We build gas panels for laboratories and process tools. We need a straight connector that joins a metal gasket face seal line to the SAE O-ring port of a valve, filter or flow controller.

1. Volume: 20,000 a year, in repeat lots.
2. Port: SAE J1926-1, 9/16-18 UNF, in 316L components. The 12 degree sealing cone is 15.7 mm across at the face and 2.5 mm deep. The stud must reach 9.7 to 10.2 mm into it.
3. Line: our 1/4 inch face seal nuts, 9/16-18 UNF, with annealed gaskets 11.9 mm outside, 5.6 mm hole, 0.7 mm thick. The standard sealing ring lies on a 7.85 mm circle, 0.35 to 0.5 mm proud. The nut needs 15.5 mm behind the tip with nothing larger than its thread. Line bore is 4.6 mm.
4. Room: at most 38 mm overall and 25 mm across.
5. Fitters use inch open spanners. They must be able to remake the line joint without disturbing the port joint.
6. Pressure: 1e-6 mbar to 250 bar at room temperature; no bursting at 1,000 bar.
7. Temperature: -10 °C in service, 150 °C when baked under vacuum.
8. Gases: dry nitrogen, argon and helium. Metal in the gas path Ra 0.4 micrometres or smoother.
9. Line joint leakage: at most 1e-8 std cm3/s of helium.
10. Flow: 50 standard litres a minute of nitrogen at 3 bar absolute, losing at most 15 mbar.
11. Cost: at most 6 dollars to make, ready for packing.
12. The maker is a precision fittings firm with milling, grinding, presses, orbital welding, lathes and a clean room. Its suppliers offer forgings, castings, bar, tube, mouldings, seals and surface treatment.

The designer's answer:

**Two seals on one short axis**

Both ends are fixed by what they screw into, so my freedom lies between them and in how the thing is made. The stud takes 10 mm and the nut claims 15.5 mm behind the tip. Of the 38 mm allowed, that leaves 12.5 mm for everything else.

The first question is one piece or two. I could turn a stud and a seal end separately and join them by orbital welding. A fitter still needs about 8 mm of spanner flat, so some 4.5 mm would remain for the weld, too little bare tube for a weld head to grip on both sides. It would also put a weld in the gas path. One solid body avoids both, so I turn it from bar.

The lengths become 10 mm of stud, 8.1 mm of hexagon and 15.7 mm of seal end: 33.8 mm in all. The hexagon sits between the joints, so one spanner holds it while another turns the nut, and the port joint stays still.

**How large a hexagon**

The face of the hexagon is also the shoulder that stops on the port. It must reach past the 15.7 mm cone mouth and spread the tightening load on a 316L component. I plan on 25 to 30 N m. With a friction factor of 0.2, the preload is T/(0.2 d), or 30/(0.2 × 0.01429) = 10.5 kN at the top and 8.7 kN at the bottom.

An 11/16 inch hexagon leaves a shoulder about 17.2 mm across. Outside the cone that is 39 mm² of contact and about 270 MPa, which would dent an annealed port at 170 MPa yield. A 3/4 inch hexagon, 19.05 mm across flats, gives a round flat of 18.8 mm, 84 mm² and 125 MPa. I take that. The corners are chamfered back 15 degrees from the flat so that they don't touch the port. Over the corners it measures 21.9 mm.

**The rubber joint at the port**

The port calls for a standard ring, AS568-906, 11.89 by 1.98 mm. I turn a smooth neck of 12.2 mm between thread and shoulder. The ring stretches 2.6% onto it and can't fall off over the 14.29 mm thread. One millimetre from the shoulder, the gap to the port's cone is (15.7 − 12.2)/2 − tan 12° = 1.54 mm. The stretched cord is 1.96 mm, so it is squeezed about 22%. The metal shoulder sets that squeeze, not the fitter's arm, and closes the gap through which the ring could extrude.

The neck's floor is 2.4 mm wide, followed by the thread's 45 degree chamfer. Down to the cone's depth that gives about 3.7 mm² of room for 3.0 mm² of rubber, 81% full. Rubber expands far more than steel, so the bake needs that spare room.

Nitrile would harden at 150 °C. FKM bears the bake, the cold limit and these gases, and I choose 90 Shore A for the pressure. A perfluorinated rubber would also serve, but the cost aim rules it out where FKM is enough.

**What the neck has to carry**

I size for 310 bar to leave margin over the 250 asked. Gas reaches out to the ring, so the force trying to lift the shoulder is 31 MPa × π/4 × 15.7² = 6.0 kN. That is below the lowest preload, so the shoulder stays down at a friction factor of 0.2. Above 25/(6,000 × 0.01429) = 0.29, which dry stainless threads can reach, it would lift.

The stud is bored 7.1 mm, which leaves π/4 × (12.2² − 7.1²) = 77 mm² in the neck. Adding full preload to full pressure as an upper bound gives 16.5 kN and 213 MPa, before any twist from tightening. Even all 30 N m taken as twist adds 95 MPa of shear, or 269 MPa combined. Annealed 316L, with 170 MPa guaranteed, could yield. I therefore specify cold-drawn 316L bar with at least 450 MPa yield. It resists corrosion, takes a clean electropolish, and keeps the sealing bead harder than its annealed gasket.

At 1,000 bar the lifting force is 19.4 kN, so the shoulder will part slightly from the port. The neck then sees 250 MPa along its length. Taken as a tube with no support outside, it has 100 × (12.2² + 7.1²)/(12.2² − 7.1²) = 202 MPa of hoop stress at the bore. Even with the 100 MPa of pressure on the wall added to either, it stays below yield.

**A straight way for the gas**

The 7.1 mm bore runs 12 mm deep and meets a 4.6 mm bore in a 118 degree cone under the hexagon. The edge into the small bore is chamfered 0.3 mm so that no burr hangs in the stream.

At 3 bar absolute, 50 standard litres a minute is about 0.30 litres a second, or 18 m/s through 4.6 mm. One velocity head is 5.7 mbar. I allow one and a half for entry, wall and exit: about 9 mbar. A 4.0 mm bore would raise that by (4.6/4.0)⁴ = 1.75 and use up the whole allowance, so I keep the line's own bore.

**The bead**

The line joint seals by coining a ring into the gasket. The bead stands 0.4 mm proud on the 7.85 mm circle, with a crest radius of 0.8 mm. An eighth of a turn of the nut advances 1.411/8 = 0.18 mm, shared by two beads, so the flat land behind the crest stays clear of the gasket.

Inside, the bead runs on as a 45 degree flare into the bore. Outside, it blends into the land at 1.6 mm radius. That is just larger than the 1.5 mm nose of a finishing tool, so one tool can sweep from land over crest without a step. A radial scratch would leak, so I ask for Ra 0.13 micrometres on the bead. Lapping would be another operation on every piece. Fine turning followed by electropolishing is the cheaper route to try.

Behind the bead come a nose of 11.4 mm and a collar of 12.2 mm. The collar enters the nut ahead of the thread with about 0.28 mm a side and guides it on. The thread has about 6.1 mm of full form, and a 3.4 mm relief behind it lets the threading tool run out before the hexagon.

**From bar to bag**

At 20,000 a year a forged blank would save some chips, but every face except the flats still has to be cut. Round bar would need the flats milled. Drawn hexagon bar arrives with them finished, so the lathe does everything else.

The first chucking cuts the stud, neck, shoulder and both bores, then parts off. The second, in soft jaws, cuts the seal end. The flare removes the parting burr, and the bead comes last with a tool kept for it. Electropolishing and passivation follow. The open bore lets liquid drain through.

The ring is bought. After the bead is inspected and both threads are gauged, a thin sleeve covers the port thread. The ring slides over it and drops untwisted into the neck. The bead is capped and the fitting bagged.

**Against the list**

- Volume: met by bar turning in lots.
- Port: met; stud 10 mm, shoulder covers the cone.
- Line: met; bead 0.4 mm proud on 7.85 mm, hexagon 15.7 mm behind the tip, bore 4.6 mm.
- Room: met; 33.8 mm long, 21.9 mm across. Mass is about 40 g.
- Spanners: met; 3/4 inch hexagon between the joints.
- 250 bar: the neck holds by calculation at 310, and the shoulder's preload does up to a friction factor of 0.29; the threads and both seals are to be proof tested. Preload depends on friction, so torque needs a test on clean, dry threads, which may also gall. If 25 N m gives less than 6.0 kN, the torque or the thread's lubrication must change.
- 1,000 bar: the neck stays below yield by calculation. The threads, and the ring with the shoulder lifted, are to be tested.
- Vacuum of 1e-6 mbar: to be tested.
- Temperature: FKM suits both limits; sealing after baking is to be tested. The pressure rating must be lower when hot.
- Gases: met. Roughness: only the bead has a finish specified so far; the bores still need Ra 0.4 micrometres called out, and a cut fine enough to reach it. Both are to be measured after electropolishing.
- Line leakage: to be tested.
- Flow: met by estimate, about 9 mbar.
- Cost: not costed; bar, lathe time, polishing, ring, assembly and inspection must be added up against the 6 dollars before release. Drawn flats, an unlapped bead and a standard ring serve it.

I accept some weak spots. Helium permeates the rubber, so the port joint suits high vacuum but not ultra-high vacuum. Gas also stands in the port thread and purges slowly. The line joint has no hard stop, so its squeeze depends on the fitter counting the turn. A body with a damaged bead is scrap.

design.py (build123d, millimetres) builds the pieces and their assembly, and ends with product, the parts list, where each made piece names the folder of its shop programs. Its other words: bodies: what moves as one, the first standing still; order: each copy with the way it comes from, and how far; yearly: how many are made in a year; spec: the ratings, loads, sizes and flows of such a product.

FILE: design.py
"""Straight connector: 1/4 male metal gasket face seal to 9/16-18 SAE O-ring stud."""
from math import acos, cos, degrees, radians, sin, tan

from build123d import *


BAR_YIELD = 450  # MPa at least: cold-drawn bar, for the stud's neck and a bead harder than its gasket

# Both threads: 9/16-18 UNF-2A at the major diameter, with 45 degree chamfers to just below the root
THREAD_D = 14.29  # basic size, drawn plain; the helix is cut just under it to class 2A
PITCH = 1.411
NECK_D = 12.2
CHAMFER = (THREAD_D - NECK_D) / 2
ROOT_R = 0.3  # where the necks meet the hexagon

# Hexagon for a 3/4 inch spanner: flats and corners stay as the bar was drawn
HEX_AF = 19.05
HEX_L = 8.1
HEX_CORNER_R = 0.4
HEX_CHAMFER = 15  # degrees from the shoulder
SHOULDER_D = 18.8

# Port end: SAE J1926 stud, size 6
STUD_L = 10
GROOVE_W = 2.4  # floor of the O-ring's neck: the ring fills 81% of its room in the port, 89% at 200 C
PORT_BORE = 7.1
PORT_SINK = 7.9
PORT_DEPTH = 12
STEP_ANGLE = 118  # cone between the two bores
STEP_BREAK = 0.3  # chamfer where that cone meets the small bore

# Seal end: face seal 1/4 male; nose and collar count from the bead's tip
SEAL_L = 15.7
RELIEF_W = 3.4
COLLAR_L = 4.1
NOSE_D = 11.4
NOSE_L = 3.2
EDGE_BREAK = 0.1
BORE = 4.6
BEAD_D = 7.85
BEAD_H = 0.4
BEAD_R = 0.8
FOOT_R = 1.6  # blend from the bead into the land
BEAD_RA = 0.13  # roughness in micrometres at most, fine-turned and electropolished

# O-ring: AS568-906, 90 Shore A; the user's SAE J1926-1 port squeezes it onto the neck
RING_BORE = 11.89
RING_CORD = 1.98

# Places along the axis, from the stud's end
HEX_END = STUD_L + HEX_L
LENGTH = HEX_END + SEAL_L
LAND = LENGTH - BEAD_H
STEP_END = PORT_DEPTH + (PORT_BORE - BORE) / 2 / tan(radians(STEP_ANGLE / 2))
PORT_THREAD = (0, STUD_L - GROOVE_W)
SEAL_THREAD = (HEX_END + RELIEF_W, LENGTH - COLLAR_L)
CORNER_D = HEX_AF / sin(radians(60))
CORNER_DROP = (CORNER_D - SHOULDER_D) / 2 * tan(radians(HEX_CHAMFER))
AXIS_Z = HEX_AF / 2


def on_bead(angle, radius=BEAD_R):
    """A point of the bead's arc as (r, z), so many degrees outward from its crest."""
    return BEAD_D / 2 + radius * sin(radians(angle)), LENGTH - BEAD_R + radius * cos(radians(angle))


# The bead rises from the land and runs on as a 45 degree flare into the bore
FOOT_ANGLE = degrees(acos(1 - BEAD_H / (BEAD_R + FOOT_R)))
FLARE_ANGLE = -45
BEAD_FOOT = (on_bead(FOOT_ANGLE, BEAD_R + FOOT_R)[0], LAND)
FLARE_TOP = on_bead(FLARE_ANGLE)
FLARE_END = (BORE / 2, FLARE_TOP[1] - (FLARE_TOP[0] - BORE / 2))


def thread_outline(start, end):
    """A thread at its major diameter, chamfered at both ends, as (r, z)."""
    return [(NECK_D / 2, start), (THREAD_D / 2, start + CHAMFER), (THREAD_D / 2, end - CHAMFER), (NECK_D / 2, end)]


def make_body():
    with BuildPart() as body:
        with BuildSketch(Plane.XZ) as section:
            with BuildLine():
                Polyline(
                    FLARE_TOP, FLARE_END, (BORE / 2, STEP_END), (PORT_BORE / 2, PORT_DEPTH), (PORT_BORE / 2, 0),
                    *thread_outline(*PORT_THREAD),
                    (NECK_D / 2, STUD_L), (SHOULDER_D / 2, STUD_L), (CORNER_D / 2, STUD_L + CORNER_DROP),
                    (CORNER_D / 2, HEX_END - CORNER_DROP), (SHOULDER_D / 2, HEX_END), (NECK_D / 2, HEX_END),
                    *thread_outline(*SEAL_THREAD),
                    (NECK_D / 2, LENGTH - NOSE_L), (NOSE_D / 2, LENGTH - NOSE_L), (NOSE_D / 2, LAND), BEAD_FOOT,
                )
                RadiusArc(BEAD_FOOT, on_bead(FOOT_ANGLE), FOOT_R)
                ThreePointArc(on_bead(FOOT_ANGLE), on_bead(0), FLARE_TOP)
            make_face()

            def corner(d, z):
                return section.vertices().sort_by_distance((d / 2, z, 0)).first

            fillet([corner(NECK_D, STUD_L), corner(NECK_D, HEX_END)], ROOT_R)
            chamfer([corner(NECK_D, LENGTH - NOSE_L), corner(NOSE_D, LAND)], EDGE_BREAK)
            chamfer(corner(PORT_BORE, 0), (PORT_SINK - PORT_BORE) / 2)
            chamfer(corner(BORE, STEP_END), STEP_BREAK)
        revolve(axis=Axis.Z)

        # Spanner flats
        with BuildSketch() as hexagon:
            RegularPolygon(CORNER_D / 2, 6, rotation=30)
            fillet(hexagon.vertices(), HEX_CORNER_R)
        extrude(amount=LENGTH, mode=Mode.INTERSECT)
    return body.part


def make_o_ring():
    """As fitted: stretched onto the neck."""
    with BuildPart() as ring:
        Torus((NECK_D + RING_CORD) / 2, RING_CORD / 2)  # the stretch thins the cord by 1%
    return ring.part


if __name__ == "__main__":
    assembly = Compound(children=[
        Location((0, 0, AXIS_Z), (0, 90, 0)) * make_body(),  # Body-1
        Location((STUD_L - GROOVE_W / 2, 0, AXIS_Z), (0, 90, 0)) * make_o_ring(),  # O-ring-1
    ])

WORKING_BAR = 310  # at room temperature, with the stud tightened to 25 to 30 N m; less when hot
OVER_CORNERS = (HEX_AF - 2 * HEX_CORNER_R) / sin(radians(60)) + 2 * HEX_CORNER_R

product = {
    "name": "Face seal to SAE straight thread connector, 1/4 x 9/16-18",
    "yearly": 20000,
    "pieces": {
        "Body": {"folder": "body", "material": "stainless steel 316L", "finish": "stainless",
                 "threads": [{"male": True, "d": THREAD_D, "pitch": PITCH,
                              "from": [0, 0, start + CHAMFER], "to": [0, 0, end - CHAMFER]}
                             for start, end in (PORT_THREAD, SEAL_THREAD)]},
        "O-ring": {"bought": f"ORING {RING_BORE}x{RING_CORD}", "material": "rubber FKM", "finish": "#62423f rubber"},
    },
    "bodies": {"fitting": ["Body-1", "O-ring-1"]},
    # The O-ring is stretched over a sleeve that covers the thread, and closes into the neck
    "order": [{"put": ["Body-1"]}, {"put": ["O-ring-1"], "from": [-1, 0, 0], "travel": STUD_L + RING_CORD}],
    "spec": {
        "mates": [["Body-1", "face seal 1/4 male", [LENGTH, 0, AXIS_Z], [1, 0, 0]],
                  ["Body-1", "9/16-18 UNF", [STUD_L, 0, AXIS_Z], [-1, 0, 0]]],
        "size": [LENGTH, OVER_CORNERS, HEX_AF],
        "grams": 40,
        "vacuum": ["Body-1", "O-ring-1"],
        "wetted": ["Body-1", "O-ring-1"],
        "meets": ["N2", "Ar", "He"],
        "mbar": 1e-7,
        "bar": WORKING_BAR,
        "bake_c": 150,
        "range_c": [-20, 200],
        "loads": [{"in": "Body-1", "bar": WORKING_BAR}],
        "flows": [{"of": "nitrogen", "bar": WORKING_BAR, "in": [1, 0, AXIS_Z], "out": [LENGTH - 2, 0, AXIS_Z], "bore": BORE}],
    },
}
